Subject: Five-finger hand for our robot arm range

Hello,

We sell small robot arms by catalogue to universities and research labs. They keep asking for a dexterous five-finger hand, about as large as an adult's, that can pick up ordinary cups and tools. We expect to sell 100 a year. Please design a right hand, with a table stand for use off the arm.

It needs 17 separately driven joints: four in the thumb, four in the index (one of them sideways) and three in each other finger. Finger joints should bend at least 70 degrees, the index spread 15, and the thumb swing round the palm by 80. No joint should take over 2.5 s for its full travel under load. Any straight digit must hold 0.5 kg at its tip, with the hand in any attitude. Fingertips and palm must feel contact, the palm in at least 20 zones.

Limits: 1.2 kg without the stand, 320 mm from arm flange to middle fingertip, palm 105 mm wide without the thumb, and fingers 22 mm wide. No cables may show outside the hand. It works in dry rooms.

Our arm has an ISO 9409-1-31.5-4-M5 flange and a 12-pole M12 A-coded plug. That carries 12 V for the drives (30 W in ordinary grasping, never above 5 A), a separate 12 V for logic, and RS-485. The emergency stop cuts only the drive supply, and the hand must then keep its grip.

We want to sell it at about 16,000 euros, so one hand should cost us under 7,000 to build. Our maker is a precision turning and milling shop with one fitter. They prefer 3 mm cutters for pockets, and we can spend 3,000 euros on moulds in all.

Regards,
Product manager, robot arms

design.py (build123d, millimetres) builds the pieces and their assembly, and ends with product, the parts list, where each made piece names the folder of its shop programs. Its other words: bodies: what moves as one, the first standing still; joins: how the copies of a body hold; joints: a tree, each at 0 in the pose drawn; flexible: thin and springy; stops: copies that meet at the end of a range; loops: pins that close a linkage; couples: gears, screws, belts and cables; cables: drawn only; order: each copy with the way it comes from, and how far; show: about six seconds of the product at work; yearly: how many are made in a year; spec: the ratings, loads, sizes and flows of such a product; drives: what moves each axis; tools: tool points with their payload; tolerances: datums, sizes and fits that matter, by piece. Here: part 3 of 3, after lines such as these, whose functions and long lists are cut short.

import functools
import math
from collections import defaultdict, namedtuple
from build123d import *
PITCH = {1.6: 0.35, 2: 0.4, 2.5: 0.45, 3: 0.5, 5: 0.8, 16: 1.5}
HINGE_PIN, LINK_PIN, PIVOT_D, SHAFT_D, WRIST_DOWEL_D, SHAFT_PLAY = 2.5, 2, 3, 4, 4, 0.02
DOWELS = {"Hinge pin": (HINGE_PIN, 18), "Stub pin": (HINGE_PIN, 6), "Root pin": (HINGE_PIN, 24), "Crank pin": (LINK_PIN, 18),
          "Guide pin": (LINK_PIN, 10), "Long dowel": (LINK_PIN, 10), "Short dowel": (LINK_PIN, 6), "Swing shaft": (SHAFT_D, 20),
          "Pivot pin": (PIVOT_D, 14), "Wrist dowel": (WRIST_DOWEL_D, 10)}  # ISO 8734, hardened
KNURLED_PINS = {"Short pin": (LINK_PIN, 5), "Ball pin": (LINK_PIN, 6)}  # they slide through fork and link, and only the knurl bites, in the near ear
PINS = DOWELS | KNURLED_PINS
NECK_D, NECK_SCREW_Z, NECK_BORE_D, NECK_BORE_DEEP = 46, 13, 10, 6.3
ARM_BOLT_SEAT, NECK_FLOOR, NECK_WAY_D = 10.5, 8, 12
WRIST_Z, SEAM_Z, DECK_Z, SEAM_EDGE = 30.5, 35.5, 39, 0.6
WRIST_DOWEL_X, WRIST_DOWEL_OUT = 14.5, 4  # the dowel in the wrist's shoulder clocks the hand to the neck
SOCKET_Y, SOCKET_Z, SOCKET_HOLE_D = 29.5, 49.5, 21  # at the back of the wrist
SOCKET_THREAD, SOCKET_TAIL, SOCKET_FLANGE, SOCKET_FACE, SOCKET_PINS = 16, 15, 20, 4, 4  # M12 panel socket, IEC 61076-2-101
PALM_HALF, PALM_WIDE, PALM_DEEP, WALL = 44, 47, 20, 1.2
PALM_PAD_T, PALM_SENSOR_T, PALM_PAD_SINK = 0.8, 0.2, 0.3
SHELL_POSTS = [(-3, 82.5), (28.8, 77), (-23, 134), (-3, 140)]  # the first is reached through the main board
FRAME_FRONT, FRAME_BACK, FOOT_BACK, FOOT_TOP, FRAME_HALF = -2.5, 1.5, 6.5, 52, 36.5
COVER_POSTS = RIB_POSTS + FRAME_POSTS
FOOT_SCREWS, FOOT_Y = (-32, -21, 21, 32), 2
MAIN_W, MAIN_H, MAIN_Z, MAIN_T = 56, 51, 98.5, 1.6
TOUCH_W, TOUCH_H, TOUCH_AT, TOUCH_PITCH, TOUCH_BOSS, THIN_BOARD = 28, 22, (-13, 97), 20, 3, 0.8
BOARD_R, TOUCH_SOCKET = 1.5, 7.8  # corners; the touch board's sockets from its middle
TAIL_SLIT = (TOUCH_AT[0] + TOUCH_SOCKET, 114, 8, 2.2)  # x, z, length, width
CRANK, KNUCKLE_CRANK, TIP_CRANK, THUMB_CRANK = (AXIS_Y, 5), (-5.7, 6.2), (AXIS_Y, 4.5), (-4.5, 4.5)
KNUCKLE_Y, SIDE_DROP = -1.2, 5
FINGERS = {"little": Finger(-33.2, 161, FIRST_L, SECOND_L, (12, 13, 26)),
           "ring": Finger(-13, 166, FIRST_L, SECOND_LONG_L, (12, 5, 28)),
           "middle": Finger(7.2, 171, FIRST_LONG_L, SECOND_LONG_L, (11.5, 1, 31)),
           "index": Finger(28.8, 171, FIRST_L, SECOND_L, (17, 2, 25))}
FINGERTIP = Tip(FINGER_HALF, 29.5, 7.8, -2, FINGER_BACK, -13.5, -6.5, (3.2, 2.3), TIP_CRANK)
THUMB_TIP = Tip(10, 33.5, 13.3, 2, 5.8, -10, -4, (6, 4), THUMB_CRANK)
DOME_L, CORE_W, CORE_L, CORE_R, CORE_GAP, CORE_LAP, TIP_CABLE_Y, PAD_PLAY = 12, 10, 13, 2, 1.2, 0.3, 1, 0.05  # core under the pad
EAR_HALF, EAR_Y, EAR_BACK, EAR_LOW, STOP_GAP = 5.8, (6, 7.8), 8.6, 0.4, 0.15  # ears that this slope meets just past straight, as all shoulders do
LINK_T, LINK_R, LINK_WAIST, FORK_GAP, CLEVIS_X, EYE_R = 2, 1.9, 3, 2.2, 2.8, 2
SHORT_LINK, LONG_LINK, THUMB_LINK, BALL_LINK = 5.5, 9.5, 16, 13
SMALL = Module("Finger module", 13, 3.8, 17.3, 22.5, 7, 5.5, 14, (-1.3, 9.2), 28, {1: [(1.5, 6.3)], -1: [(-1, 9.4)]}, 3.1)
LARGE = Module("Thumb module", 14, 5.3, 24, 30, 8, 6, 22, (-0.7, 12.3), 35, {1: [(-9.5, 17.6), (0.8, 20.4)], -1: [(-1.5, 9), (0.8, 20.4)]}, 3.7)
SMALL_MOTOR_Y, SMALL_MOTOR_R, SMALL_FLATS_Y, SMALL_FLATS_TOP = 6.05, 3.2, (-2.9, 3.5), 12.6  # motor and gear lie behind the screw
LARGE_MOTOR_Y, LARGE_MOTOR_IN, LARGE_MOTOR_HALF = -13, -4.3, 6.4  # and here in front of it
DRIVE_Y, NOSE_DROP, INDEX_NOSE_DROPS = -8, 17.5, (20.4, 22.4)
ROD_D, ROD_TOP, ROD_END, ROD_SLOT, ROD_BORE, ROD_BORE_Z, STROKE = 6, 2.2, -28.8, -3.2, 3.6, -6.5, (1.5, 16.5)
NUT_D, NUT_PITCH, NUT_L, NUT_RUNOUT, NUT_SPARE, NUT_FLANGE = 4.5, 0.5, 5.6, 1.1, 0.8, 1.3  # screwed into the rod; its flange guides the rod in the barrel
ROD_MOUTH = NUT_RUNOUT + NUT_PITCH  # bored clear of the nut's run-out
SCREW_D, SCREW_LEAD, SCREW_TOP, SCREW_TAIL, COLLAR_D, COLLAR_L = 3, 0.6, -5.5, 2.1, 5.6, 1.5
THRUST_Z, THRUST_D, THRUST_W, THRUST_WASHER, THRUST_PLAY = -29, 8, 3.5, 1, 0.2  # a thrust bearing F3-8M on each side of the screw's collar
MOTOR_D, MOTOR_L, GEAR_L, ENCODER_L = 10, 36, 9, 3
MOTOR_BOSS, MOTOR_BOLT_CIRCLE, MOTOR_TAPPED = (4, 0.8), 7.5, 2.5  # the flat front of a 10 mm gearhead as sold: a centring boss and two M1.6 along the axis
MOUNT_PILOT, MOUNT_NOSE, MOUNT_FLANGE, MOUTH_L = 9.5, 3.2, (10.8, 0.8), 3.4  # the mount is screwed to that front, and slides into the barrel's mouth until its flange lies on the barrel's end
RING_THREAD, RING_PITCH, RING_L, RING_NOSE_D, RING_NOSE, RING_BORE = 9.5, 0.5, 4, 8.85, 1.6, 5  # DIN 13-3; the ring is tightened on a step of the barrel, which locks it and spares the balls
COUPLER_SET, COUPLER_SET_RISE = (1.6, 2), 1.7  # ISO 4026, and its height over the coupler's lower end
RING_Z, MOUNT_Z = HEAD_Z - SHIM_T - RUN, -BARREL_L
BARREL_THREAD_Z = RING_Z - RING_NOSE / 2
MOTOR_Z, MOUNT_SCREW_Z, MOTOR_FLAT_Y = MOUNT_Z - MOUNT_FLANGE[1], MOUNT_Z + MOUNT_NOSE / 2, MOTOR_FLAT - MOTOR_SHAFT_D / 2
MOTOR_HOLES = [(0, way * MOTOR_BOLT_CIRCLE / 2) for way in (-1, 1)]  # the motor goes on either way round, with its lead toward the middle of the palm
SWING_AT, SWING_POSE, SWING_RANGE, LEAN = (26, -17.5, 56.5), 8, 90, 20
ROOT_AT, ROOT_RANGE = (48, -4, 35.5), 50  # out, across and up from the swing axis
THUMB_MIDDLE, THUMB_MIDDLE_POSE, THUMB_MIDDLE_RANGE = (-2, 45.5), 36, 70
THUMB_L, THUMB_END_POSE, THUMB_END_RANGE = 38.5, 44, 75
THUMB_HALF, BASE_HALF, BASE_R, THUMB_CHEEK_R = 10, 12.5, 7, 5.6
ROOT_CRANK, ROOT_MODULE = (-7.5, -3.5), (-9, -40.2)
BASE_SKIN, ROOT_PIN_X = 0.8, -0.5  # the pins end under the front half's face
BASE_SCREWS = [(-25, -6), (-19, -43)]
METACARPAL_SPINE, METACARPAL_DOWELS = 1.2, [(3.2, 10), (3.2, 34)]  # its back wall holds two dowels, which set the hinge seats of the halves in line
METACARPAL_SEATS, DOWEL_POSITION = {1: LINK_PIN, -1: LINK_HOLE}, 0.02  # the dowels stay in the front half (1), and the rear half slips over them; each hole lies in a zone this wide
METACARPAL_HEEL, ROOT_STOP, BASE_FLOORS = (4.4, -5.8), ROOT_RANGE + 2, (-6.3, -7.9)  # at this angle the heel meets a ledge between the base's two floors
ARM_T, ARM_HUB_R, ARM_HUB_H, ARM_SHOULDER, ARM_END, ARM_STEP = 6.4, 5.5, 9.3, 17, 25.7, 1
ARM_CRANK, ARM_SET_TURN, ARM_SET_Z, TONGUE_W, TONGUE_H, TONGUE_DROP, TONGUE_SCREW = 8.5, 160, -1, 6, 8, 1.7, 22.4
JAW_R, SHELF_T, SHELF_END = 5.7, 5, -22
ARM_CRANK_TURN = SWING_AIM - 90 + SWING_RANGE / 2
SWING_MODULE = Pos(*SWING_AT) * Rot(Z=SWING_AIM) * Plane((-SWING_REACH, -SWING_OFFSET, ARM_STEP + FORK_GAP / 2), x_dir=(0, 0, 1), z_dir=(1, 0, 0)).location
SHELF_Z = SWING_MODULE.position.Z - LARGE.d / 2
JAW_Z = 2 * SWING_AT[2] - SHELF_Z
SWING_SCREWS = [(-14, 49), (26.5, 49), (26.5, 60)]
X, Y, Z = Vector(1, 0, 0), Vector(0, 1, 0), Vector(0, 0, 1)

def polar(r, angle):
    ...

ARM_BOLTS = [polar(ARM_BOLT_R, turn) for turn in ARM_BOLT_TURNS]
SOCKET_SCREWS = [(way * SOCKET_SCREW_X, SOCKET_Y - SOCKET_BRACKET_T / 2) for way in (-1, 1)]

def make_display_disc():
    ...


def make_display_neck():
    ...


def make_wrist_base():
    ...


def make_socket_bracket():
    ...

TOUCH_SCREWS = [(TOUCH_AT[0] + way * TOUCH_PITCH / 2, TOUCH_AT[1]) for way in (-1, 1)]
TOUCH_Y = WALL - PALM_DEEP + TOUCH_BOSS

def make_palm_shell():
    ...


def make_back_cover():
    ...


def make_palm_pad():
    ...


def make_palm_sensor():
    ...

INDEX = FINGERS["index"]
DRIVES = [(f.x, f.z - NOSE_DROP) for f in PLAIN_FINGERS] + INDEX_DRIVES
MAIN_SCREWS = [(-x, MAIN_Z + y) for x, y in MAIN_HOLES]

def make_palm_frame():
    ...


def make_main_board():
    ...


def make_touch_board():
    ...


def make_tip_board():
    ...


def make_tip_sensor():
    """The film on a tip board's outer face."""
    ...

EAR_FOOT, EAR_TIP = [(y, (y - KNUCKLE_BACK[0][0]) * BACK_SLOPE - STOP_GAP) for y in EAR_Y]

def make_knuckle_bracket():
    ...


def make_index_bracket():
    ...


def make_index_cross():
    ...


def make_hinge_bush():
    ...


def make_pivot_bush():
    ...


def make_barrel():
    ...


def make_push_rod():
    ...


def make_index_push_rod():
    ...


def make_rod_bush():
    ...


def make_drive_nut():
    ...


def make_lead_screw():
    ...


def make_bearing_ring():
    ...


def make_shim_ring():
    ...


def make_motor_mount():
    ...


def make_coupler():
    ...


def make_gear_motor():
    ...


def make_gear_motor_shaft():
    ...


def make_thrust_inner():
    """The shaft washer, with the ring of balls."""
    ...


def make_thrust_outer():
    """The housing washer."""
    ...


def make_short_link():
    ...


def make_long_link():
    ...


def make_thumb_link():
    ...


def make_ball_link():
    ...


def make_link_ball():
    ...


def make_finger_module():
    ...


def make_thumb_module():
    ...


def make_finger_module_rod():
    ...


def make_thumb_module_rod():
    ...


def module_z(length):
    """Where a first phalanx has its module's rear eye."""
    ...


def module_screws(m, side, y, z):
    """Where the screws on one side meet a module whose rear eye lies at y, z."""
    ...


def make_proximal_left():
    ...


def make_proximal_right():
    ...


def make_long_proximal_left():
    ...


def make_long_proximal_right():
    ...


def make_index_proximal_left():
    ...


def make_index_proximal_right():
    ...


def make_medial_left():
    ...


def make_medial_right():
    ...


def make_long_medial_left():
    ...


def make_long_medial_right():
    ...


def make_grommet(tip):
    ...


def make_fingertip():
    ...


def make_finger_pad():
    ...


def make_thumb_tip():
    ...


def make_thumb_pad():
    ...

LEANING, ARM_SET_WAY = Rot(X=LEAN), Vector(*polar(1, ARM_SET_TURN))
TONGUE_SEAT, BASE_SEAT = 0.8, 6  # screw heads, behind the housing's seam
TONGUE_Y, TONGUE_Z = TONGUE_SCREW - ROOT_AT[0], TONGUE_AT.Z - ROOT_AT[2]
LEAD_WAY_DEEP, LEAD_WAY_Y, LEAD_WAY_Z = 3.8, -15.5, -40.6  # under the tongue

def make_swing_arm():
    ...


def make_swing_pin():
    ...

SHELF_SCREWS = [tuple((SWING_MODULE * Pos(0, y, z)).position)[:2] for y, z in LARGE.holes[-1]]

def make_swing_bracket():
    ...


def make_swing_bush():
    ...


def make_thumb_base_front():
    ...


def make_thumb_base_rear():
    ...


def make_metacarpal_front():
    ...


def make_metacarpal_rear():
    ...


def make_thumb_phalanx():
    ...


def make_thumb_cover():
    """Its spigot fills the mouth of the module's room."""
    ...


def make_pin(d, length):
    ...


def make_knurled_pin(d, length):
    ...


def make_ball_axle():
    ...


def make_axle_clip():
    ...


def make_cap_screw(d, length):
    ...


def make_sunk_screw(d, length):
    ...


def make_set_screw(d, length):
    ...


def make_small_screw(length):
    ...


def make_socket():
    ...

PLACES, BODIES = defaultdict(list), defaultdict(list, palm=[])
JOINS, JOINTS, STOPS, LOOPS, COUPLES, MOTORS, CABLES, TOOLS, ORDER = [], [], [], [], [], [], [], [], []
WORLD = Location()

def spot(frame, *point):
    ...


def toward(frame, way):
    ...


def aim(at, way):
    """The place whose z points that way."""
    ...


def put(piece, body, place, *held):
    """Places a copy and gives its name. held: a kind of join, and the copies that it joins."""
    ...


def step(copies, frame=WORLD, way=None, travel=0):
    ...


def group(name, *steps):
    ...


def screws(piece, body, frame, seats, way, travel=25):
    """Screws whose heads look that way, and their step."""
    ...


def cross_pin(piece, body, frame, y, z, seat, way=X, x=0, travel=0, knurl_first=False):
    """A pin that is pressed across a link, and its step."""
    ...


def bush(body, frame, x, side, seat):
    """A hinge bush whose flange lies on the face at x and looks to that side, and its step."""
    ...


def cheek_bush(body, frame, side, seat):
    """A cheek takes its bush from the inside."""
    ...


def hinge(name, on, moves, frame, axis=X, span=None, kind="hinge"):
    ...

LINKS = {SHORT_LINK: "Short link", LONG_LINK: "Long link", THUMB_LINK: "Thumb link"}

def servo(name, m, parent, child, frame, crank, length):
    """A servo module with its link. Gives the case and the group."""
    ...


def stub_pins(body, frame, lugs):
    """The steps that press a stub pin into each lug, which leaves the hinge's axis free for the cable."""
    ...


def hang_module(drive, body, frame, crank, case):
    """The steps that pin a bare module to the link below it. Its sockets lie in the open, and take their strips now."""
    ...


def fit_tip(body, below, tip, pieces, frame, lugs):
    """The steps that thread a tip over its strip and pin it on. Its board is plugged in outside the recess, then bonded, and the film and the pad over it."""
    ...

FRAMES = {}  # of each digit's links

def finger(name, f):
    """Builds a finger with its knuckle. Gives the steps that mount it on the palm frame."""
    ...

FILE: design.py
def thumb():
    """Builds the thumb and its swing. Gives the steps for the swing unit, and those for the thumb."""
    arm_at = Pos(*SWING_AT) * Rot(Z=-SWING_POSE)
    root = arm_at * LEANING * Pos(*ROOT_AT) * Rot(Z=-90)
    two = root * Pos(0, *THUMB_MIDDLE) * Rot(X=THUMB_MIDDLE_POSE)
    three = two * Pos(0, 0, THUMB_L) * Rot(X=THUMB_END_POSE)
    base, first, second, end = "thumb base", "thumb metacarpal", "thumb phalanx", "thumb tip"
    FRAMES.update({base: root, first: root, second: two, end: three})
    hinge("thumb swing", "palm", base, arm_at, -Z, (-SWING_POSE, SWING_RANGE - SWING_POSE))
    hinge("thumb root", base, first, root, X, (-ROOT_RANGE, 0))
    hinge("thumb MCP", first, second, two, X, (-THUMB_MIDDLE_POSE, THUMB_MIDDLE_RANGE - THUMB_MIDDLE_POSE))
    hinge("thumb IP", second, end, three, X, (-THUMB_END_POSE, THUMB_END_RANGE - THUMB_END_POSE))

    bracket, arm, crank = put("Swing bracket", "palm", WORLD), put("Swing arm", base, arm_at), polar(ARM_CRANK, ARM_CRANK_TURN)
    bushes = [step(put("Swing bush", "palm", aim((*SWING_AT[:2], z), -way), "press", bracket), WORLD, way, 8) for z, way in ((JAW_Z + SHELF_T, Z), (SHELF_Z - SHELF_T, -Z))]
    _, drive = servo("thumb swing", LARGE, "palm", base, SWING_MODULE, spot(arm_at, *crank, ARM_STEP + FORK_GAP / 2), THUMB_LINK)
    swing = group("swing unit", step(bracket), *bushes, step(arm, WORLD, -Y, 15), step(put("Swing shaft", base, arm_at * Pos(0, 0, -PINS["Swing shaft"][1] / 2)), WORLD, Z, 24),
                  screws("Set screw M3x3", base, arm_at, [(*polar(SHAFT_D / 2 + 3, ARM_SET_TURN), ARM_SET_Z)], ARM_SET_WAY, 10), step(drive, WORLD, (-X - Y * 2).normalized(), 28),
                  screws("Sunk screw M2.5x8", "palm", WORLD, [(x, y, SHELF_Z - SHELF_T) for x, y in SHELF_SCREWS], -Z),
                  step(put("Swing pin", base, arm_at * Pos(*crank, ARM_STEP + FORK_GAP), "press", arm), WORLD, Z, 10))

    _, root_drive = servo("thumb root", LARGE, base, first, root * Pos(0, *ROOT_MODULE), spot(root, 0, *ROOT_CRANK), SHORT_LINK)
    large, drive = servo("thumb MCP", LARGE, first, second, root * Pos(0, *ROOT_CRANK), spot(two, 0, *THUMB_CRANK), THUMB_LINK)
    halves = {1: put("Metacarpal front", first, root), -1: put("Metacarpal rear", first, root)}
    steps = [step(drive)]
    for side, half in halves.items():
        dowels = [cross_pin("Short dowel", first, root, *at, half, -X) for at in METACARPAL_DOWELS if side > 0]
        steps += [step(group(f"{first} half {side}", step(half), bush(first, root, side * THUMB_HALF, side, half), *dowels), root, X * side, 12),
                  screws("Sunk screw M2.5x6", first, root, [(side * THUMB_HALF, *at) for at in module_screws(LARGE, side, *ROOT_CRANK)], X * side)]

    front, rear = put("Thumb base front", base, root), put("Thumb base rear", base, root)
    steps += [step(root_drive, root, -Z, 12), cross_pin("Short pin", first, root, *ROOT_CRANK, large, -X, travel=18), step(front, root, X, 14), step(rear, root, -X, 14),
              screws("Screw M2x10", base, root, [(-BASE_SEAT, *at) for at in BASE_SCREWS], -X), cross_pin("Crank pin", base, root, *ROOT_MODULE, rear, way=-X),
              cross_pin("Root pin", base, root, 0, 0, rear, way=-X, x=ROOT_PIN_X)]

    small, drive = servo("thumb IP", SMALL, second, end, two * Pos(0, *THUMB_CRANK), spot(three, 0, *THUMB_CRANK), LONG_LINK)
    body, cover = put("Thumb phalanx", second, two), put("Thumb cover", second, two)
    steps += [*hang_module(drive, second, two, THUMB_CRANK, small), step(group(second, step(body), cheek_bush(second, two, 1, body)), two, Z, 50),
              step(group("thumb cover", step(cover), cheek_bush(second, two, -1, cover)), two, -X, 8), *stub_pins(first, two, halves),
              *[screws("Sunk screw M2.5x6", second, two, [(side * THUMB_HALF, *at) for at in module_screws(SMALL, side, *THUMB_CRANK)], X * side) for side in (1, -1)]]
    digit = group("thumb", *steps, *fit_tip(end, second, THUMB_TIP, ("Thumb tip", "Thumb pad", "Thumb grommet"), three, {1: body, -1: body}))
    return ([step(swing, WORLD, -Y, 20), *[screws(piece, "palm", WORLD, [(x, y, z) for x, z in SWING_SCREWS if (z < FOOT_TOP) == (y == FOOT_BACK)], Y)
                                           for piece, y in (("Screw M2x14", FOOT_BACK), ("Screw M2x8", FRAME_BACK))]],
            [step(digit, arm_at, X, 30), screws("Screw M2.5x10", base, root, [(-TONGUE_SEAT, TONGUE_Y, TONGUE_Z)], -X)])


MAIN_AT = Plane((0, FOOT_BACK, MAIN_Z), x_dir=-X, z_dir=Y).location
TOUCH_PLACE = Plane((TOUCH_AT[0], TOUCH_Y, TOUCH_AT[1]), x_dir=-X, z_dir=Y).location


def hand():
    """Puts the palm together round its digits, and sets it on the stand."""
    frame, shell, wrist, disc = (put(piece, "palm", WORLD) for piece in ("Palm frame", "Palm shell", "Wrist base", "Display disc"))
    rays = [s for name, f in FINGERS.items() for s in finger(name, f)]
    swing, digit = thumb()
    skin_at = Pos(0, PALM_PAD_SINK - PALM_DEEP, 0) * Rot(X=90)
    film = put("Palm sensor", "palm", skin_at, "glue", shell)
    front = group("palm front", step(shell), step(film, WORLD, -Y, 20), step(put("Palm pad", "palm", skin_at * Pos(0, 0, PALM_SENSOR_T), "glue", film), WORLD, -Y, 20),
                  step(put("Touch board", "palm", TOUCH_PLACE), WORLD, Y, 20), screws("Board screw", "palm", WORLD, [(x, TOUCH_Y + THIN_BOARD, z) for x, z in TOUCH_SCREWS], Y))
    inlet = group("inlet", step(put("Socket bracket", "palm", WORLD)), step(put("Socket", "palm", aim((0, SOCKET_Y, SOCKET_Z), Y)), WORLD, Y, 22))
    key = put("Wrist dowel", "palm", Pos(WRIST_DOWEL_X, 0, WRIST_Z - WRIST_DOWEL_OUT), "press", wrist)
    foot = group("wrist", step(wrist), step(key, WORLD, -Z, 12), step(inlet, WORLD, Z, 10), screws("Sunk screw M3x16", "palm", WORLD, [(x, y, WRIST_Z) for x, y in SOCKET_SCREWS], -Z))
    stand = group("stand", step(disc), step(put("Display neck", "palm", WORLD), WORLD, Z, 10), screws("Screw M5x10", "palm", WORLD, [(x, y, ARM_BOLT_SEAT) for x, y in ARM_BOLTS], Z, 35))
    ORDER.extend([step(frame), *rays, *swing, step(foot, WORLD, -Z, 15), screws("Sunk screw M3x16", "palm", WORLD, [(x, FOOT_Y, WRIST_Z) for x in FOOT_SCREWS], -Z),
                  step(front, WORLD, -Y, 45), screws("Screw M2x8", "palm", WORLD, [(x, FRAME_BACK, z) for x, z in SHELL_POSTS], Y),
                  step(put("Main board", "palm", MAIN_AT), WORLD, Y, 30), screws("Screw M2x6", "palm", WORLD, [(x, FOOT_BACK + MAIN_T, z) for x, z in MAIN_SCREWS], Y), *digit,
                  step(put("Back cover", "palm", WORLD), WORLD, Y, 40), screws("Sunk screw M2x20", "palm", WORLD, [(x, PALM_DEEP, z) for x, z in COVER_POSTS], Y),
                  step(stand, WORLD, -Z, 30), screws("Screw M5x16", "palm", WORLD, [(0, NECK_BORE_DEEP - NECK_D / 2, NECK_SCREW_Z)], -Y)])


# ================================================================ cables
FLEX, FLAT_CABLE, MOTOR_LEAD, THUMB_LEAD, HARNESS = 0.12, 0.3, 1.4, 2, 2.4  # the digits' flex strips are one layer of rolled copper, 0.018 thick, in polyimide, with ends stiffened to 0.3
MOTOR_PLUGS, FINGER_PLUGS = (-22, -11, 0, 11, 22), (-16.2, -5.4, 5.4, 16.2)  # along the main board's lower and upper edge
POWER_PLUG_Z, TOUCH_PLUG_Z, THUMB_PLUG_Z, SWING_PLUG_Z = 97.5, 111.2, 107.5, 96  # along its sides
ARM_PLUG = (12.5, 89)  # x and z of the upright one
PLUG_Y, BOARD_LOW, BOARD_HIGH = FOOT_BACK + MAIN_T + 1.3, MAIN_Z - MAIN_H / 2, MAIN_Z + MAIN_H / 2
LOOP_Y = 17.3  # the slack for the knuckles
SERVICE_WAVE = [(-1.3, 0.2), (3.2, 5.2)]  # formed into the strip at each middle joint: 3.4 of slack, more than its end goes into a socket
TIP_SOCKET, TIP_SOCKET_H, TIP_LOOP = -1.5, 1, 12.3  # the mouth of a tip board's socket, from the board's middle, and its height; the crest of the strip's loop above the tip's block
SENSOR_TAILS = (-1.5, 1)  # of the film's row layer and column layer, side by side in one ten-way socket


def cable(d, *points):
    """points: (body, place) or (body, place, direction), in the frame of that body's link."""
    through = [[body, spot(FRAMES.get(body, WORLD), *at), *[toward(FRAMES.get(body, WORLD), w) for w in way]] for body, at, *way in points]
    for before, point, after in zip(through[:1] + through, through, through[1:] + through[-1:]):
        if len(point) == 2:
            point.append((after[1] - before[1]).normalized())
    CABLES.append({"d": d, "finish": "black plastic", "through": through})


def module_port(body, y, z):
    """The socket in the rear face of a finger module whose rear eye lies at y, z."""
    return body, (0, y + SMALL_MOTOR_Y, z + SMALL.neck), Z


def motor_port(body, y, z):
    """Its second socket, in the end of the motor. From here the strip bends freely through the hinge's axis."""
    return body, (0, y + SMALL_MOTOR_Y, z + SMALL.motor_top), Z


def into_tip(body, tip):
    """Through the grommet and round a service loop into the board's socket, whose mouth looks toward the fingertip."""
    slot, mouth = tip.core + TIP_SOCKET_H / 2, tip.block + CORE_GAP + CORE_L / 2 + TIP_SOCKET
    r, crest = (TIP_CABLE_Y - slot) / 2, tip.block + TIP_LOOP
    return [(body, (0, y, z), way) for y, z, way in ((TIP_CABLE_Y, 6, Z), (TIP_CABLE_Y, crest - r, Z), (slot + r, crest, -Y), (slot, crest - r, -Z), (slot, mouth, -Z))]


def wiring():
    edge, on_palm = MAIN_W / 2, lambda *points: [("palm", *point) for point in points]
    cups = SOCKET_Y - SOCKET_TAIL - SOCKET_PINS + 0.5
    cable(HARNESS, *on_palm(((-3.5, cups, SOCKET_Z), -X), ((-24, 10, 55),), ((-37, 9, 70), Z), ((-39, 9, 88), Z), ((-edge - 1, PLUG_Y, POWER_PLUG_Z), X), ((2 - edge, PLUG_Y, POWER_PLUG_Z), X)))
    cable(MOTOR_LEAD, *on_palm(((0, cups, SOCKET_Z + 3.5), Z), ((6, 15, 70),), ((ARM_PLUG[0], LOOP_Y, ARM_PLUG[1] - 5), Z), ((ARM_PLUG[0], PLUG_Y + 3, ARM_PLUG[1]), -Y)))
    for (x, z), plug in zip(DRIVES, MOTOR_PLUGS):
        way, cap = -math.copysign(1, x), z + MOTOR_Z - MOTOR_L + ENCODER_L / 2
        cable(MOTOR_LEAD, *on_palm(((x + way * (MOTOR_D / 2 - 0.5), DRIVE_Y, cap), X * way), ((x + way * 9, FRAME_FRONT, (cap + 68) / 2), Y), (((x + way * 9 + 2 * plug) / 3, 5.5, 69),),
                                   ((plug, PLUG_Y, BOARD_LOW + 1.5), Z)))
    cable(MOTOR_LEAD, *on_palm(((edge - 2, PLUG_Y, SWING_PLUG_Z), X), ((edge + 3, PLUG_Y, SWING_PLUG_Z), X), ((38.5, 9, 88), -Z), ((36, 9, 68), -Z), ((26, 9, 57), -X), ((10, 8, 55), -X),
                               ((3.5, 0, 54.5), -Y), (spot(SWING_MODULE, -4, LARGE_MOTOR_Y, 27), toward(SWING_MODULE, Y))))
    touch_x, touch_z, touch_y = *TOUCH_AT, TOUCH_Y + THIN_BOARD + 0.5
    for x in (TAIL_SLIT[0] + dx for dx in SENSOR_TAILS):
        cable(FLAT_CABLE, *on_palm(((x, PALM_PAD_SINK - PALM_DEEP, TAIL_SLIT[1]), Y), ((x, touch_y, touch_z + TOUCH_H / 2 + 2), -Z), ((x, touch_y, touch_z + TOUCH_H / 2 - 1), -Z)))
    # Six ways at 0.5 pitch, with the contacts of its two ends on opposite faces, so that pin 1 meets pin 1
    cable(FLAT_CABLE, *on_palm(((touch_x - TOUCH_SOCKET, touch_y, touch_z - TOUCH_H / 2 + 1), -Z), ((-22, -12, 83.5), Y), ((-23, -9, 88), Z), ((-23, -7, 97),), ((-23, -1, 103), Y), ((-24, 3.5, 107), Z),
                               ((-edge, 4.5, TOUCH_PLUG_Z), -X), ((-edge - 3, 7.2, TOUCH_PLUG_Z), Y), ((-edge - 1, PLUG_Y, TOUCH_PLUG_Z), X), ((2 - edge, PLUG_Y, TOUCH_PLUG_Z), X)))
    for (name, f), plug in zip(FINGERS.items(), FINGER_PLUGS):
        behind, lower, upper = 14.5 if f is INDEX else 12, (f"{name} proximal", 0, module_z(f.first)), (f"{name} medial", *CRANK)
        cable(FLEX, *on_palm(((plug, PLUG_Y, BOARD_HIGH - 2), Z), (((plug + f.x) / 2, LOOP_Y, 131), Z), ((f.x, PLUG_Y, 139), Z), ((f.x, LOOP_Y, f.z - 13), Z), ((f.x, behind, f.z - 2),),
                             ((f.x, KNUCKLE_Y + EAR_BACK, f.z + EAR_TIP[1] + 0.8),)), (f"{name} proximal", (0, SMALL_MOTOR_Y, 9), Z), module_port(*lower))
        cable(FLEX, motor_port(*lower), *[(f"{name} medial", (0, *at), Z) for at in SERVICE_WAVE], module_port(*upper))
        cable(FLEX, motor_port(*upper), *into_tip(f"{name} tip", FINGERTIP))
    base, first, second, back = "thumb base", "thumb metacarpal", "thumb phalanx", ROOT_CRANK[0] + LARGE.d / 2 + 0.2
    lead_x, lead_z = 1.4 - LEAD_WAY_DEEP, LEAD_WAY_Z + 1.7
    cable(THUMB_LEAD, *on_palm(((edge - 2, PLUG_Y, THUMB_PLUG_Z), X), ((edge + 2, PLUG_Y, THUMB_PLUG_Z), X), ((39.5, 12, 99), -Z), ((38, 13, 76),), ((24, 17, 65), -X), ((14, 19, 56), -Z), ((24, 16, 46), X),
                               ((38.4, 6, 51), -Y), ((38.4, -5, 54.5), -Y), ((36.5, -12, 55), -Y)),
          (base, (lead_x, -30, lead_z), Y), (base, (lead_x, TONGUE_Y + 1, lead_z), Y), (base, (lead_x, LEAD_WAY_Y - 2, ROOT_MODULE[1] + LARGE.neck - THUMB_LEAD / 2), Y))
    cable(FLEX, (base, (0, ROOT_MODULE[0] + 6, ROOT_MODULE[1] + LARGE.body), Z), (first, (0, 1.8, METACARPAL_HEEL[1]), Z), (first, (0, 2.2, 0), Z), (first, (0, back, 9), Z))
    cable(FLEX, (first, (0, back, 18), Z), (first, (0, back, 26), Z), (first, (0, back - 3, 32), Z), (first, (0, back, 38), Z), module_port(second, *THUMB_CRANK))
    cable(FLEX, motor_port(second, *THUMB_CRANK), *into_tip("thumb tip", THUMB_TIP))


def copies(piece, shape):
    return [place * shape for place in PLACES[piece]]


hand()
wiring()

if __name__ == "__main__":
    assembly = Compound(children=[
        *copies("Palm frame", make_palm_frame()),  # Palm frame
        *copies("Palm shell", make_palm_shell()),  # Palm shell
        *copies("Wrist base", make_wrist_base()),  # Wrist base
        *copies("Display disc", make_display_disc()),  # Display disc
        *copies("Finger module", make_finger_module()),  # Finger module
        *copies("Finger module rod", make_finger_module_rod()),  # Finger module rod
        *copies("Short link", make_short_link()),  # Short link
        *copies("Proximal left", make_proximal_left()),  # Proximal left
        *copies("Proximal right", make_proximal_right()),  # Proximal right
        *copies("Hinge bush", make_hinge_bush()),  # Hinge bush
        *copies("Medial left", make_medial_left()),  # Medial left
        *copies("Medial right", make_medial_right()),  # Medial right
        *copies("Fingertip", make_fingertip()),  # Fingertip
        *copies("Tip board", make_tip_board()),  # Tip board
        *copies("Tip sensor", make_tip_sensor()),  # Tip sensor
        *copies("Finger pad", make_finger_pad()),  # Finger pad
        *copies("Finger grommet", make_grommet(FINGERTIP)),  # Finger grommet
        *copies("Barrel", make_barrel()),  # Barrel
        *copies("Push rod", make_push_rod()),  # Push rod
        *copies("Lead screw", make_lead_screw()),  # Lead screw
        *copies("Drive nut", make_drive_nut()),  # Drive nut
        *copies("Gear motor", make_gear_motor()),  # Gear motor
        *copies("Gear motor shaft", make_gear_motor_shaft()),  # Gear motor shaft
        *copies("Motor mount", make_motor_mount()),  # Motor mount
        *copies("Coupler", make_coupler()),  # Coupler
        *copies("Thrust inner ring", make_thrust_inner()),  # Thrust inner ring
        *copies("Thrust outer ring", make_thrust_outer()),  # Thrust outer ring
        *copies("Bearing ring", make_bearing_ring()),  # Bearing ring
        *copies("Long link", make_long_link()),  # Long link
        *copies("Rod bush", make_rod_bush()),  # Rod bush
        *copies("Knuckle bracket", make_knuckle_bracket()),  # Knuckle bracket
        *copies("Long medial left", make_long_medial_left()),  # Long medial left
        *copies("Long medial right", make_long_medial_right()),  # Long medial right
        *copies("Long proximal left", make_long_proximal_left()),  # Long proximal left
        *copies("Long proximal right", make_long_proximal_right()),  # Long proximal right
        *copies("Index proximal left", make_index_proximal_left()),  # Index proximal left
        *copies("Index proximal right", make_index_proximal_right()),  # Index proximal right
        *copies("Index bracket", make_index_bracket()),  # Index bracket
        *copies("Index cross", make_index_cross()),  # Index cross
        *copies("Pivot bush", make_pivot_bush()),  # Pivot bush
        *copies("Pivot pin", make_pin(*PINS["Pivot pin"])),  # Pivot pin
        *copies("Index push rod", make_index_push_rod()),  # Index push rod
        *copies("Ball link", make_ball_link()),  # Ball link
        *copies("Link ball", make_link_ball()),  # Link ball
        *copies("Swing bracket", make_swing_bracket()),  # Swing bracket
        *copies("Swing arm", make_swing_arm()),  # Swing arm
        *copies("Swing bush", make_swing_bush()),  # Swing bush
        *copies("Thumb module", make_thumb_module()),  # Thumb module
        *copies("Thumb module rod", make_thumb_module_rod()),  # Thumb module rod
        *copies("Thumb link", make_thumb_link()),  # Thumb link
        *copies("Swing pin", make_swing_pin()),  # Swing pin
        *copies("Thumb base front", make_thumb_base_front()),  # Thumb base front
        *copies("Thumb base rear", make_thumb_base_rear()),  # Thumb base rear
        *copies("Metacarpal front", make_metacarpal_front()),  # Metacarpal front
        *copies("Metacarpal rear", make_metacarpal_rear()),  # Metacarpal rear
        *copies("Thumb phalanx", make_thumb_phalanx()),  # Thumb phalanx
        *copies("Thumb cover", make_thumb_cover()),  # Thumb cover
        *copies("Thumb tip", make_thumb_tip()),  # Thumb tip
        *copies("Thumb pad", make_thumb_pad()),  # Thumb pad
        *copies("Thumb grommet", make_grommet(THUMB_TIP)),  # Thumb grommet
        *copies("Palm pad", make_palm_pad()),  # Palm pad
        *copies("Palm sensor", make_palm_sensor()),  # Palm sensor
        *copies("Touch board", make_touch_board()),  # Touch board
        *copies("Socket", make_socket()),  # Socket
        *copies("Socket bracket", make_socket_bracket()),  # Socket bracket
        *copies("Display neck", make_display_neck()),  # Display neck
        *copies("Main board", make_main_board()),  # Main board
        *copies("Back cover", make_back_cover()),  # Back cover
        *copies("Short pin", make_knurled_pin(*PINS["Short pin"])),  # Short pin
        *copies("Seam screw", make_small_screw(6)),  # Seam screw
        *copies("Crank pin", make_pin(*PINS["Crank pin"])),  # Crank pin
        *copies("Hinge pin", make_pin(*PINS["Hinge pin"])),  # Hinge pin
        *copies("Guide pin", make_pin(*PINS["Guide pin"])),  # Guide pin
        *copies("Stub pin", make_pin(*PINS["Stub pin"])),  # Stub pin
        *copies("Long dowel", make_pin(*PINS["Long dowel"])),  # Long dowel
        *copies("Short dowel", make_pin(*PINS["Short dowel"])),  # Short dowel
        *copies("Wrist dowel", make_pin(*PINS["Wrist dowel"])),  # Wrist dowel
        *copies("Shim ring", make_shim_ring()),  # Shim ring
        *copies("Motor screw", make_small_screw(2.5)),  # Motor screw
        *copies("Set screw M1.6x2", make_set_screw(*COUPLER_SET)),  # Set screw M1.6x2
        *copies("Ball axle", make_ball_axle()),  # Ball axle
        *copies("Axle clip", make_axle_clip()),  # Axle clip
        *copies("Set screw M3x3", make_set_screw(3, 3)),  # Set screw M3x3
        *copies("Sunk screw M2.5x5", make_sunk_screw(2.5, 5)),  # Sunk screw M2.5x5
        *copies("Screw M2x10", make_cap_screw(2, 10)),  # Screw M2x10
        *copies("Screw M2x8", make_cap_screw(2, 8)),  # Screw M2x8
        *copies("Ball pin", make_knurled_pin(*PINS["Ball pin"])),  # Ball pin
        *copies("Screw M2x6", make_cap_screw(2, 6)),  # Screw M2x6
        *copies("Swing shaft", make_pin(*PINS["Swing shaft"])),  # Swing shaft
        *copies("Sunk screw M2.5x8", make_sunk_screw(2.5, 8)),  # Sunk screw M2.5x8
        *copies("Sunk screw M2.5x6", make_sunk_screw(2.5, 6)),  # Sunk screw M2.5x6
        *copies("Root pin", make_pin(*PINS["Root pin"])),  # Root pin
        *copies("Screw M2x14", make_cap_screw(2, 14)),  # Screw M2x14
        *copies("Screw M2.5x10", make_cap_screw(2.5, 10)),  # Screw M2.5x10
        *copies("Board screw", make_small_screw(2.5)),  # Board screw
        *copies("Sunk screw M3x16", make_sunk_screw(3, 16)),  # Sunk screw M3x16
        *copies("Sunk screw M2x20", make_sunk_screw(2, 20)),  # Sunk screw M2x20
        *copies("Screw M5x10", make_cap_screw(5, 10)),  # Screw M5x10
        *copies("Screw M5x16", make_cap_screw(5, 16)),  # Screw M5x16
    ])


def made(material, finish, *names, **more):
    return {name: {"folder": name.lower().replace(" ", "_"), "material": material, "finish": finish} | more for name in names}


def thread(male, d, start, end, pitch=None):
    return {"male": male, "d": d, "pitch": pitch or PITCH[d], "from": list(start), "to": list(end)}


def side_threads(m):
    return [thread(False, 2.5, (way * m.d / 2, y, z), (way * (m.d / 2 - m.tapped), y, z)) for way, places in m.holes.items() for y, z in places]


def bought(name, material, finish, grams, *threads):
    return {"bought": name, "material": material, "finish": finish, "grams": grams} | ({"threads": list(threads)} if threads else {})

def dowel_bands(side):
    """What the drawing of a metacarpal half asks of its dowel holes, which are reamed in one holding."""
    return {"features": [{"at": [side, y, z], "d": METACARPAL_SEATS[side], "size": "H7", "position": DOWEL_POSITION} for y, z in METACARPAL_DOWELS]}


def bent(name, *angles):
    """A finger's three joints at these angles from straight."""
    return {f"{name} {joint}": angle - pose for joint, angle, pose in zip(("MCP", "PIP", "DIP"), angles, FINGERS[name].pose)}


def all_bent(*angles):
    return {joint: value for name in FINGERS for joint, value in bent(name, *angles).items()}


def thumb_at(swing, spread, middle, end):
    return {"thumb swing": swing - SWING_POSE, "thumb root": -spread, "thumb MCP": middle - THUMB_MIDDLE_POSE, "thumb IP": end - THUMB_END_POSE}


FINGER_MODULE = "folded micro linear servo actuator 13 x 16 x 30, 6 mm brushless motor 12 V 1.5 W, planetary 100:1, lead screw 2.5 x 0.7, 65 N rated, 130 N peak, guaranteed to hold 130 N without current, stroke 10.5, position sensor and bus driver"
THUMB_MODULE = "folded micro linear servo actuator 14 x 20 x 37, 8 mm brushless motor 12 V 3 W, planetary 80:1, lead screw 3 x 0.8, 140 N rated, 200 N peak, guaranteed to hold 200 N without current, stroke 13, position sensor and bus driver"
GEAR_MOTOR = "coreless planetary gear motor 10 x 36, 12 V 2.5 W, 25:1, 640 rpm, 30 N mm rated, 52 N mm peak, with Hall encoder, 2 mm D shaft, two M1.6 in the front face"
BALL_LINK_UNIT = "miniature double ball link, bores 2, centres 13"
THRUST_BEARING = "miniature thrust ball bearing F3-8M, 3 x 8 x 3.5"
SATIN, STEEL, SKIN = "anodised aluminium", "stainless steel", "#24262b rubber"

product = {
    "name": "Dexterous five-finger robot hand with 17 drives",
    "yearly": 100,
    "pieces": made("aluminium 6061-T6", SATIN, "Display disc", "Display neck", "Wrist base", "Socket bracket", "Palm shell", "Back cover")
    | made("aluminium 7075-T6", SATIN, "Palm frame", "Knuckle bracket", "Index bracket", "Swing bracket", "Fingertip", "Thumb tip", "Thumb phalanx", "Thumb cover",
           *[f"{kind} {side}" for kind in ("Proximal", "Long proximal", "Index proximal", "Medial", "Long medial") for side in ("left", "right")],
           *[f"{kind} {side}" for kind in ("Thumb base", "Metacarpal") for side in ("front", "rear")])
    | made("aluminium 7075-T6", SATIN, "Barrel", threads=[thread(False, RING_THREAD, (0, 0, MOUNT_Z + MOUTH_L), (0, 0, BARREL_THREAD_Z), RING_PITCH)])
    | made("stainless steel 303", STEEL, "Index cross", "Motor mount", "Coupler")
    | made("stainless steel 303", STEEL, "Push rod", "Index push rod", threads=[thread(False, NUT_D, (0, 0, ROD_END + ROD_MOUTH), (0, 0, ROD_END + NUT_L + NUT_SPARE), NUT_PITCH)])
    | made("stainless steel 420", STEEL, "Swing pin")
    | made("aluminium 7075-T6", "polished aluminium", "Swing arm")
    | made("stainless spring steel 301", "polished stainless steel", *LINKS.values())
    | made("stainless steel 303", STEEL, "Lead screw", threads=[thread(True, SCREW_D, (0, 0, SCREW_TOP), (0, 0, THRUST_Z), SCREW_LEAD)])
    | made("stainless steel 303", STEEL, "Bearing ring", threads=[thread(True, RING_THREAD, (0, 0, RING_Z - RING_NOSE), (0, 0, RING_Z - RING_L), RING_PITCH)])
    | made("phosphor bronze", "bronze", "Drive nut", threads=[thread(False, SCREW_D, (0, 0, ROD_END + NUT_L), (0, 0, ROD_END - NUT_FLANGE), SCREW_LEAD),
                                                            thread(True, NUT_D, (0, 0, ROD_END + NUT_L), (0, 0, ROD_END + NUT_RUNOUT), NUT_PITCH)])
    | made("phosphor bronze", "bronze", "Hinge bush", "Swing bush", "Pivot bush", "Rod bush")
    | made("silicone", SKIN, "Finger pad", "Thumb pad")
    | made("rubber", SKIN, "Palm pad")
    | made("FR4", "green plastic", "Main board", "Touch board", "Tip board")
    | {"Finger module": bought(FINGER_MODULE, "steel", "steel", 11, *side_threads(SMALL)),
       "Finger module rod": bought(FINGER_MODULE, "steel", "blackened steel", 1.5),
       "Thumb module": bought(THUMB_MODULE, "steel", "blackened steel", 22, *side_threads(LARGE)),
       "Thumb module rod": bought(THUMB_MODULE, "steel", STEEL, 2),
       "Gear motor": bought(GEAR_MOTOR, "steel", "nickel", 15, *[thread(False, 1.6, (x, y, MOTOR_Z), (x, y, MOTOR_Z - MOTOR_TAPPED)) for x, y in MOTOR_HOLES]),
       "Gear motor shaft": bought(GEAR_MOTOR, "steel", STEEL, 0.2),
       "Ball link": bought(BALL_LINK_UNIT, "steel", "chrome", 0.5),
       "Link ball": bought(BALL_LINK_UNIT, "steel", "chrome", 0.2),
       "Thrust inner ring": bought(THRUST_BEARING, "bearing steel", STEEL, 0.5),
       "Thrust outer ring": bought(THRUST_BEARING, "bearing steel", STEEL, 0.3),
       "Ball axle": bought("headed hinge pin 2 x 19.5 with retaining ring groove, hardened stainless", "stainless steel 420", STEEL, 0.5),
       "Axle clip": {"bought": "DIN6799 1.5", "flexible": True},
       "Palm sensor": bought("piezoresistive sensor film 0.2 mm, 4 x 6 cells, self-adhesive, with a 4-way row tail and a 6-way column tail, trimmed to outline", "polyimide", "black plastic", 1.3),
       "Tip sensor": bought("piezoresistive film 0.2 mm, 10 x 13, corners 2, with self-adhesive rim", "polyimide", "black plastic", 0.04),
       "Socket": bought("circular connector M12 A, 12 pins, panel, front mount, 30 V, 1.5 A", "brass", "nickel", 21.6, thread(True, SOCKET_THREAD, (0, 0, 0), (0, 0, -SOCKET_TAIL))),
       "Finger grommet": bought("slit sleeve grommet 3 x 4 x 4, silicone", "silicone", "black rubber", 0.03),
       "Thumb grommet": bought("slit sleeve grommet 3 x 4 x 9.5, silicone", "silicone", "black rubber", 0.06),
       "Shim ring": bought("shim ring 4 x 8 x 0.2, steel, DIN 988", "steel strip, cold rolled", "steel", 0.06),
       "Motor screw": bought("spectacle screw M1.6 x 2.5, head 2.5, slotted, stainless", "stainless steel 304", STEEL, 0.07, thread(True, 1.6, (0, 0, 0), (0, 0, -2.5))),
       "Seam screw": bought("spectacle screw M1.6 x 6, head 2.5, slotted, stainless", "stainless steel 304", STEEL, 0.1, thread(True, 1.6, (0, 0, 0), (0, 0, -6))),
       "Board screw": bought("spectacle screw M1.6 x 2.5, head 2.5, slotted, stainless", "stainless steel 304", STEEL, 0.07, thread(True, 1.6, (0, 0, 0), (0, 0, -2.5)))}
    | {name: bought(f"hardened dowel pin {d} m6 x {length}, steel, ISO 8734", "hardened steel, 60 HRC", "ground steel", round(0.0061 * d * d * length, 2)) for name, (d, length) in DOWELS.items()}
    | {name: bought(f"knurled hinge pin {d} h6 x {length}, straight knurl at one end, case-hardened steel", "hardened steel, 60 HRC", "ground steel", round(0.0061 * d * d * length, 2))
       for name, (d, length) in KNURLED_PINS.items()}
    | {name: {"bought": "ISO4762 " + name.split()[-1]} for name in PLACES if name.startswith("Screw M")}
    | {name: {"bought": "ISO10642 " + name.split()[-1], "finish": "blackened steel"} for name in PLACES if name.startswith("Sunk screw")}
    | {"Sunk screw M2.5x5": {"bought": "ISO10642 M2.5x5", "finish": STEEL}, "Screw M5x16": {"bought": "ISO4762 M5x16", "finish": STEEL}, "Set screw M3x3": {"bought": "ISO4026 M3x3"},
       "Set screw M1.6x2": {"bought": "ISO4026 M1.6x2"}},
    "bodies": dict(BODIES),
    "joins": JOINS,  # silicone pieces take silicone adhesive; screws, drive nuts and bearing rings also get threadlocker
    "joints": JOINTS,  # as the index bends from 75 to 85 degrees, the controller narrows its side swing from 18.5 to 10, clear of the rim
    "stops": STOPS,
    "loops": LOOPS,
    "couples": COUPLES,
    "drives": MOTORS,  # both index motors work both axes of its knuckle, though each is listed under one
    "tools": TOOLS,
    "tolerances": {"Metacarpal front": dowel_bands(1), "Metacarpal rear": dowel_bands(-1)},
    # Drive rail: 12 V from the arm, 2.5 A in a usual grasp, on four pins a pole of the M12 socket (6 A), to J1; 6 A fuse and surge diode.
    #   All drives together take 4.7 A at their rated thrust and 8.1 A at their peak; the controller holds the sum under 4.5 A.
    #   The arm's stop button cuts this rail, and the self-locking screws keep the grip: there are no brakes.
    # Logic rail: 12 V, 0.1 A, and RS-485 on the socket's other four pins, to J14; 0.5 A fuse, then 3.3 V, 0.15 A from the regulator.
    #   It stays on through a stop, and the encoders go on counting. The controller senses the drive rail, and stores the counts when that falls.
    #   The knuckles are homed once, with the hand empty and at a quarter of their current, on the ears behind their hinges. There the index's two rods run in step, which gives their sum.
    #   Then, with the knuckle bent 20 degrees, they run against each other until the cross's outer toe meets its fork, which gives their difference.
    # Five gear motors, 0.29 A rated and 0.51 A peak, with their Hall encoders: H-bridges U5 to U9, six-wire leads to J2 to J6 (1 A a way).
    # Finger modules, 0.22 and 0.42 A, with driver and position sensor inside: eight-way flex strips (1 A a pole) from J7 to J10, each behind a 1 A fuse, and on from module to module.
    # Thumb modules, 0.42 and 0.6 A: an eight-core lead from J11 to the root module and flex strips from there on (2 A a pole, 2 A fuse); a four-wire lead from J12 to the swing module (1 A fuse).
    # Tip boards, 0.3 mA: a strip from each digit's last module narrows to four ways, 2.5 wide, for the grommet and the board's FPC socket; the digit's cable carries them on to the main board.
    #   On each board the film bridges a comb of contacts from 3.3 V to the signal, and 10 k leads from there to ground.
    #   On the main board each digit has 1 k in its 3.3 V line and 10 k before the controller's converter: a short draws 3.3 mA, and a chafe against 12 V feeds in 9 mA, so the logic runs on.
    # Palm sensor: its row and column tails through the slit to the touch board, and a flat cable from there to J13.
    "cables": CABLES,
    "order": ORDER,  # each module takes its cables while it is bare, and its housing closes round it afterwards
    "show": [{"move": {"index side": 8} | thumb_at(SWING_POSE, 25, 20, 25), "seconds": 0.7},
             {"move": all_bent(0, 0, 0) | thumb_at(SWING_POSE, 48, 0, 0) | {"index side": 15}, "seconds": 0.7},
             {"move": bent("index", 50, 35, 20) | thumb_at(60, 12, 5, 15) | {"index side": 2}, "seconds": 1.3},
             {"move": all_bent(2, 5, 5) | thumb_at(30, 45, 5, 5), "seconds": 1.1},
             {"move": all_bent(72, 70, 45) | thumb_at(40, 35, 20, 45), "seconds": 1.5},
             {"move": all_bent(12, 5, 25), "seconds": 1.3},
             {"move": {joint: 0 for joint in [*all_bent(0, 0, 0), *thumb_at(0, 0, 0, 0), "index side"]}, "seconds": 0.9}],
    "spec": {"grams": 1090, "volts": 12, "watts": 30},
}
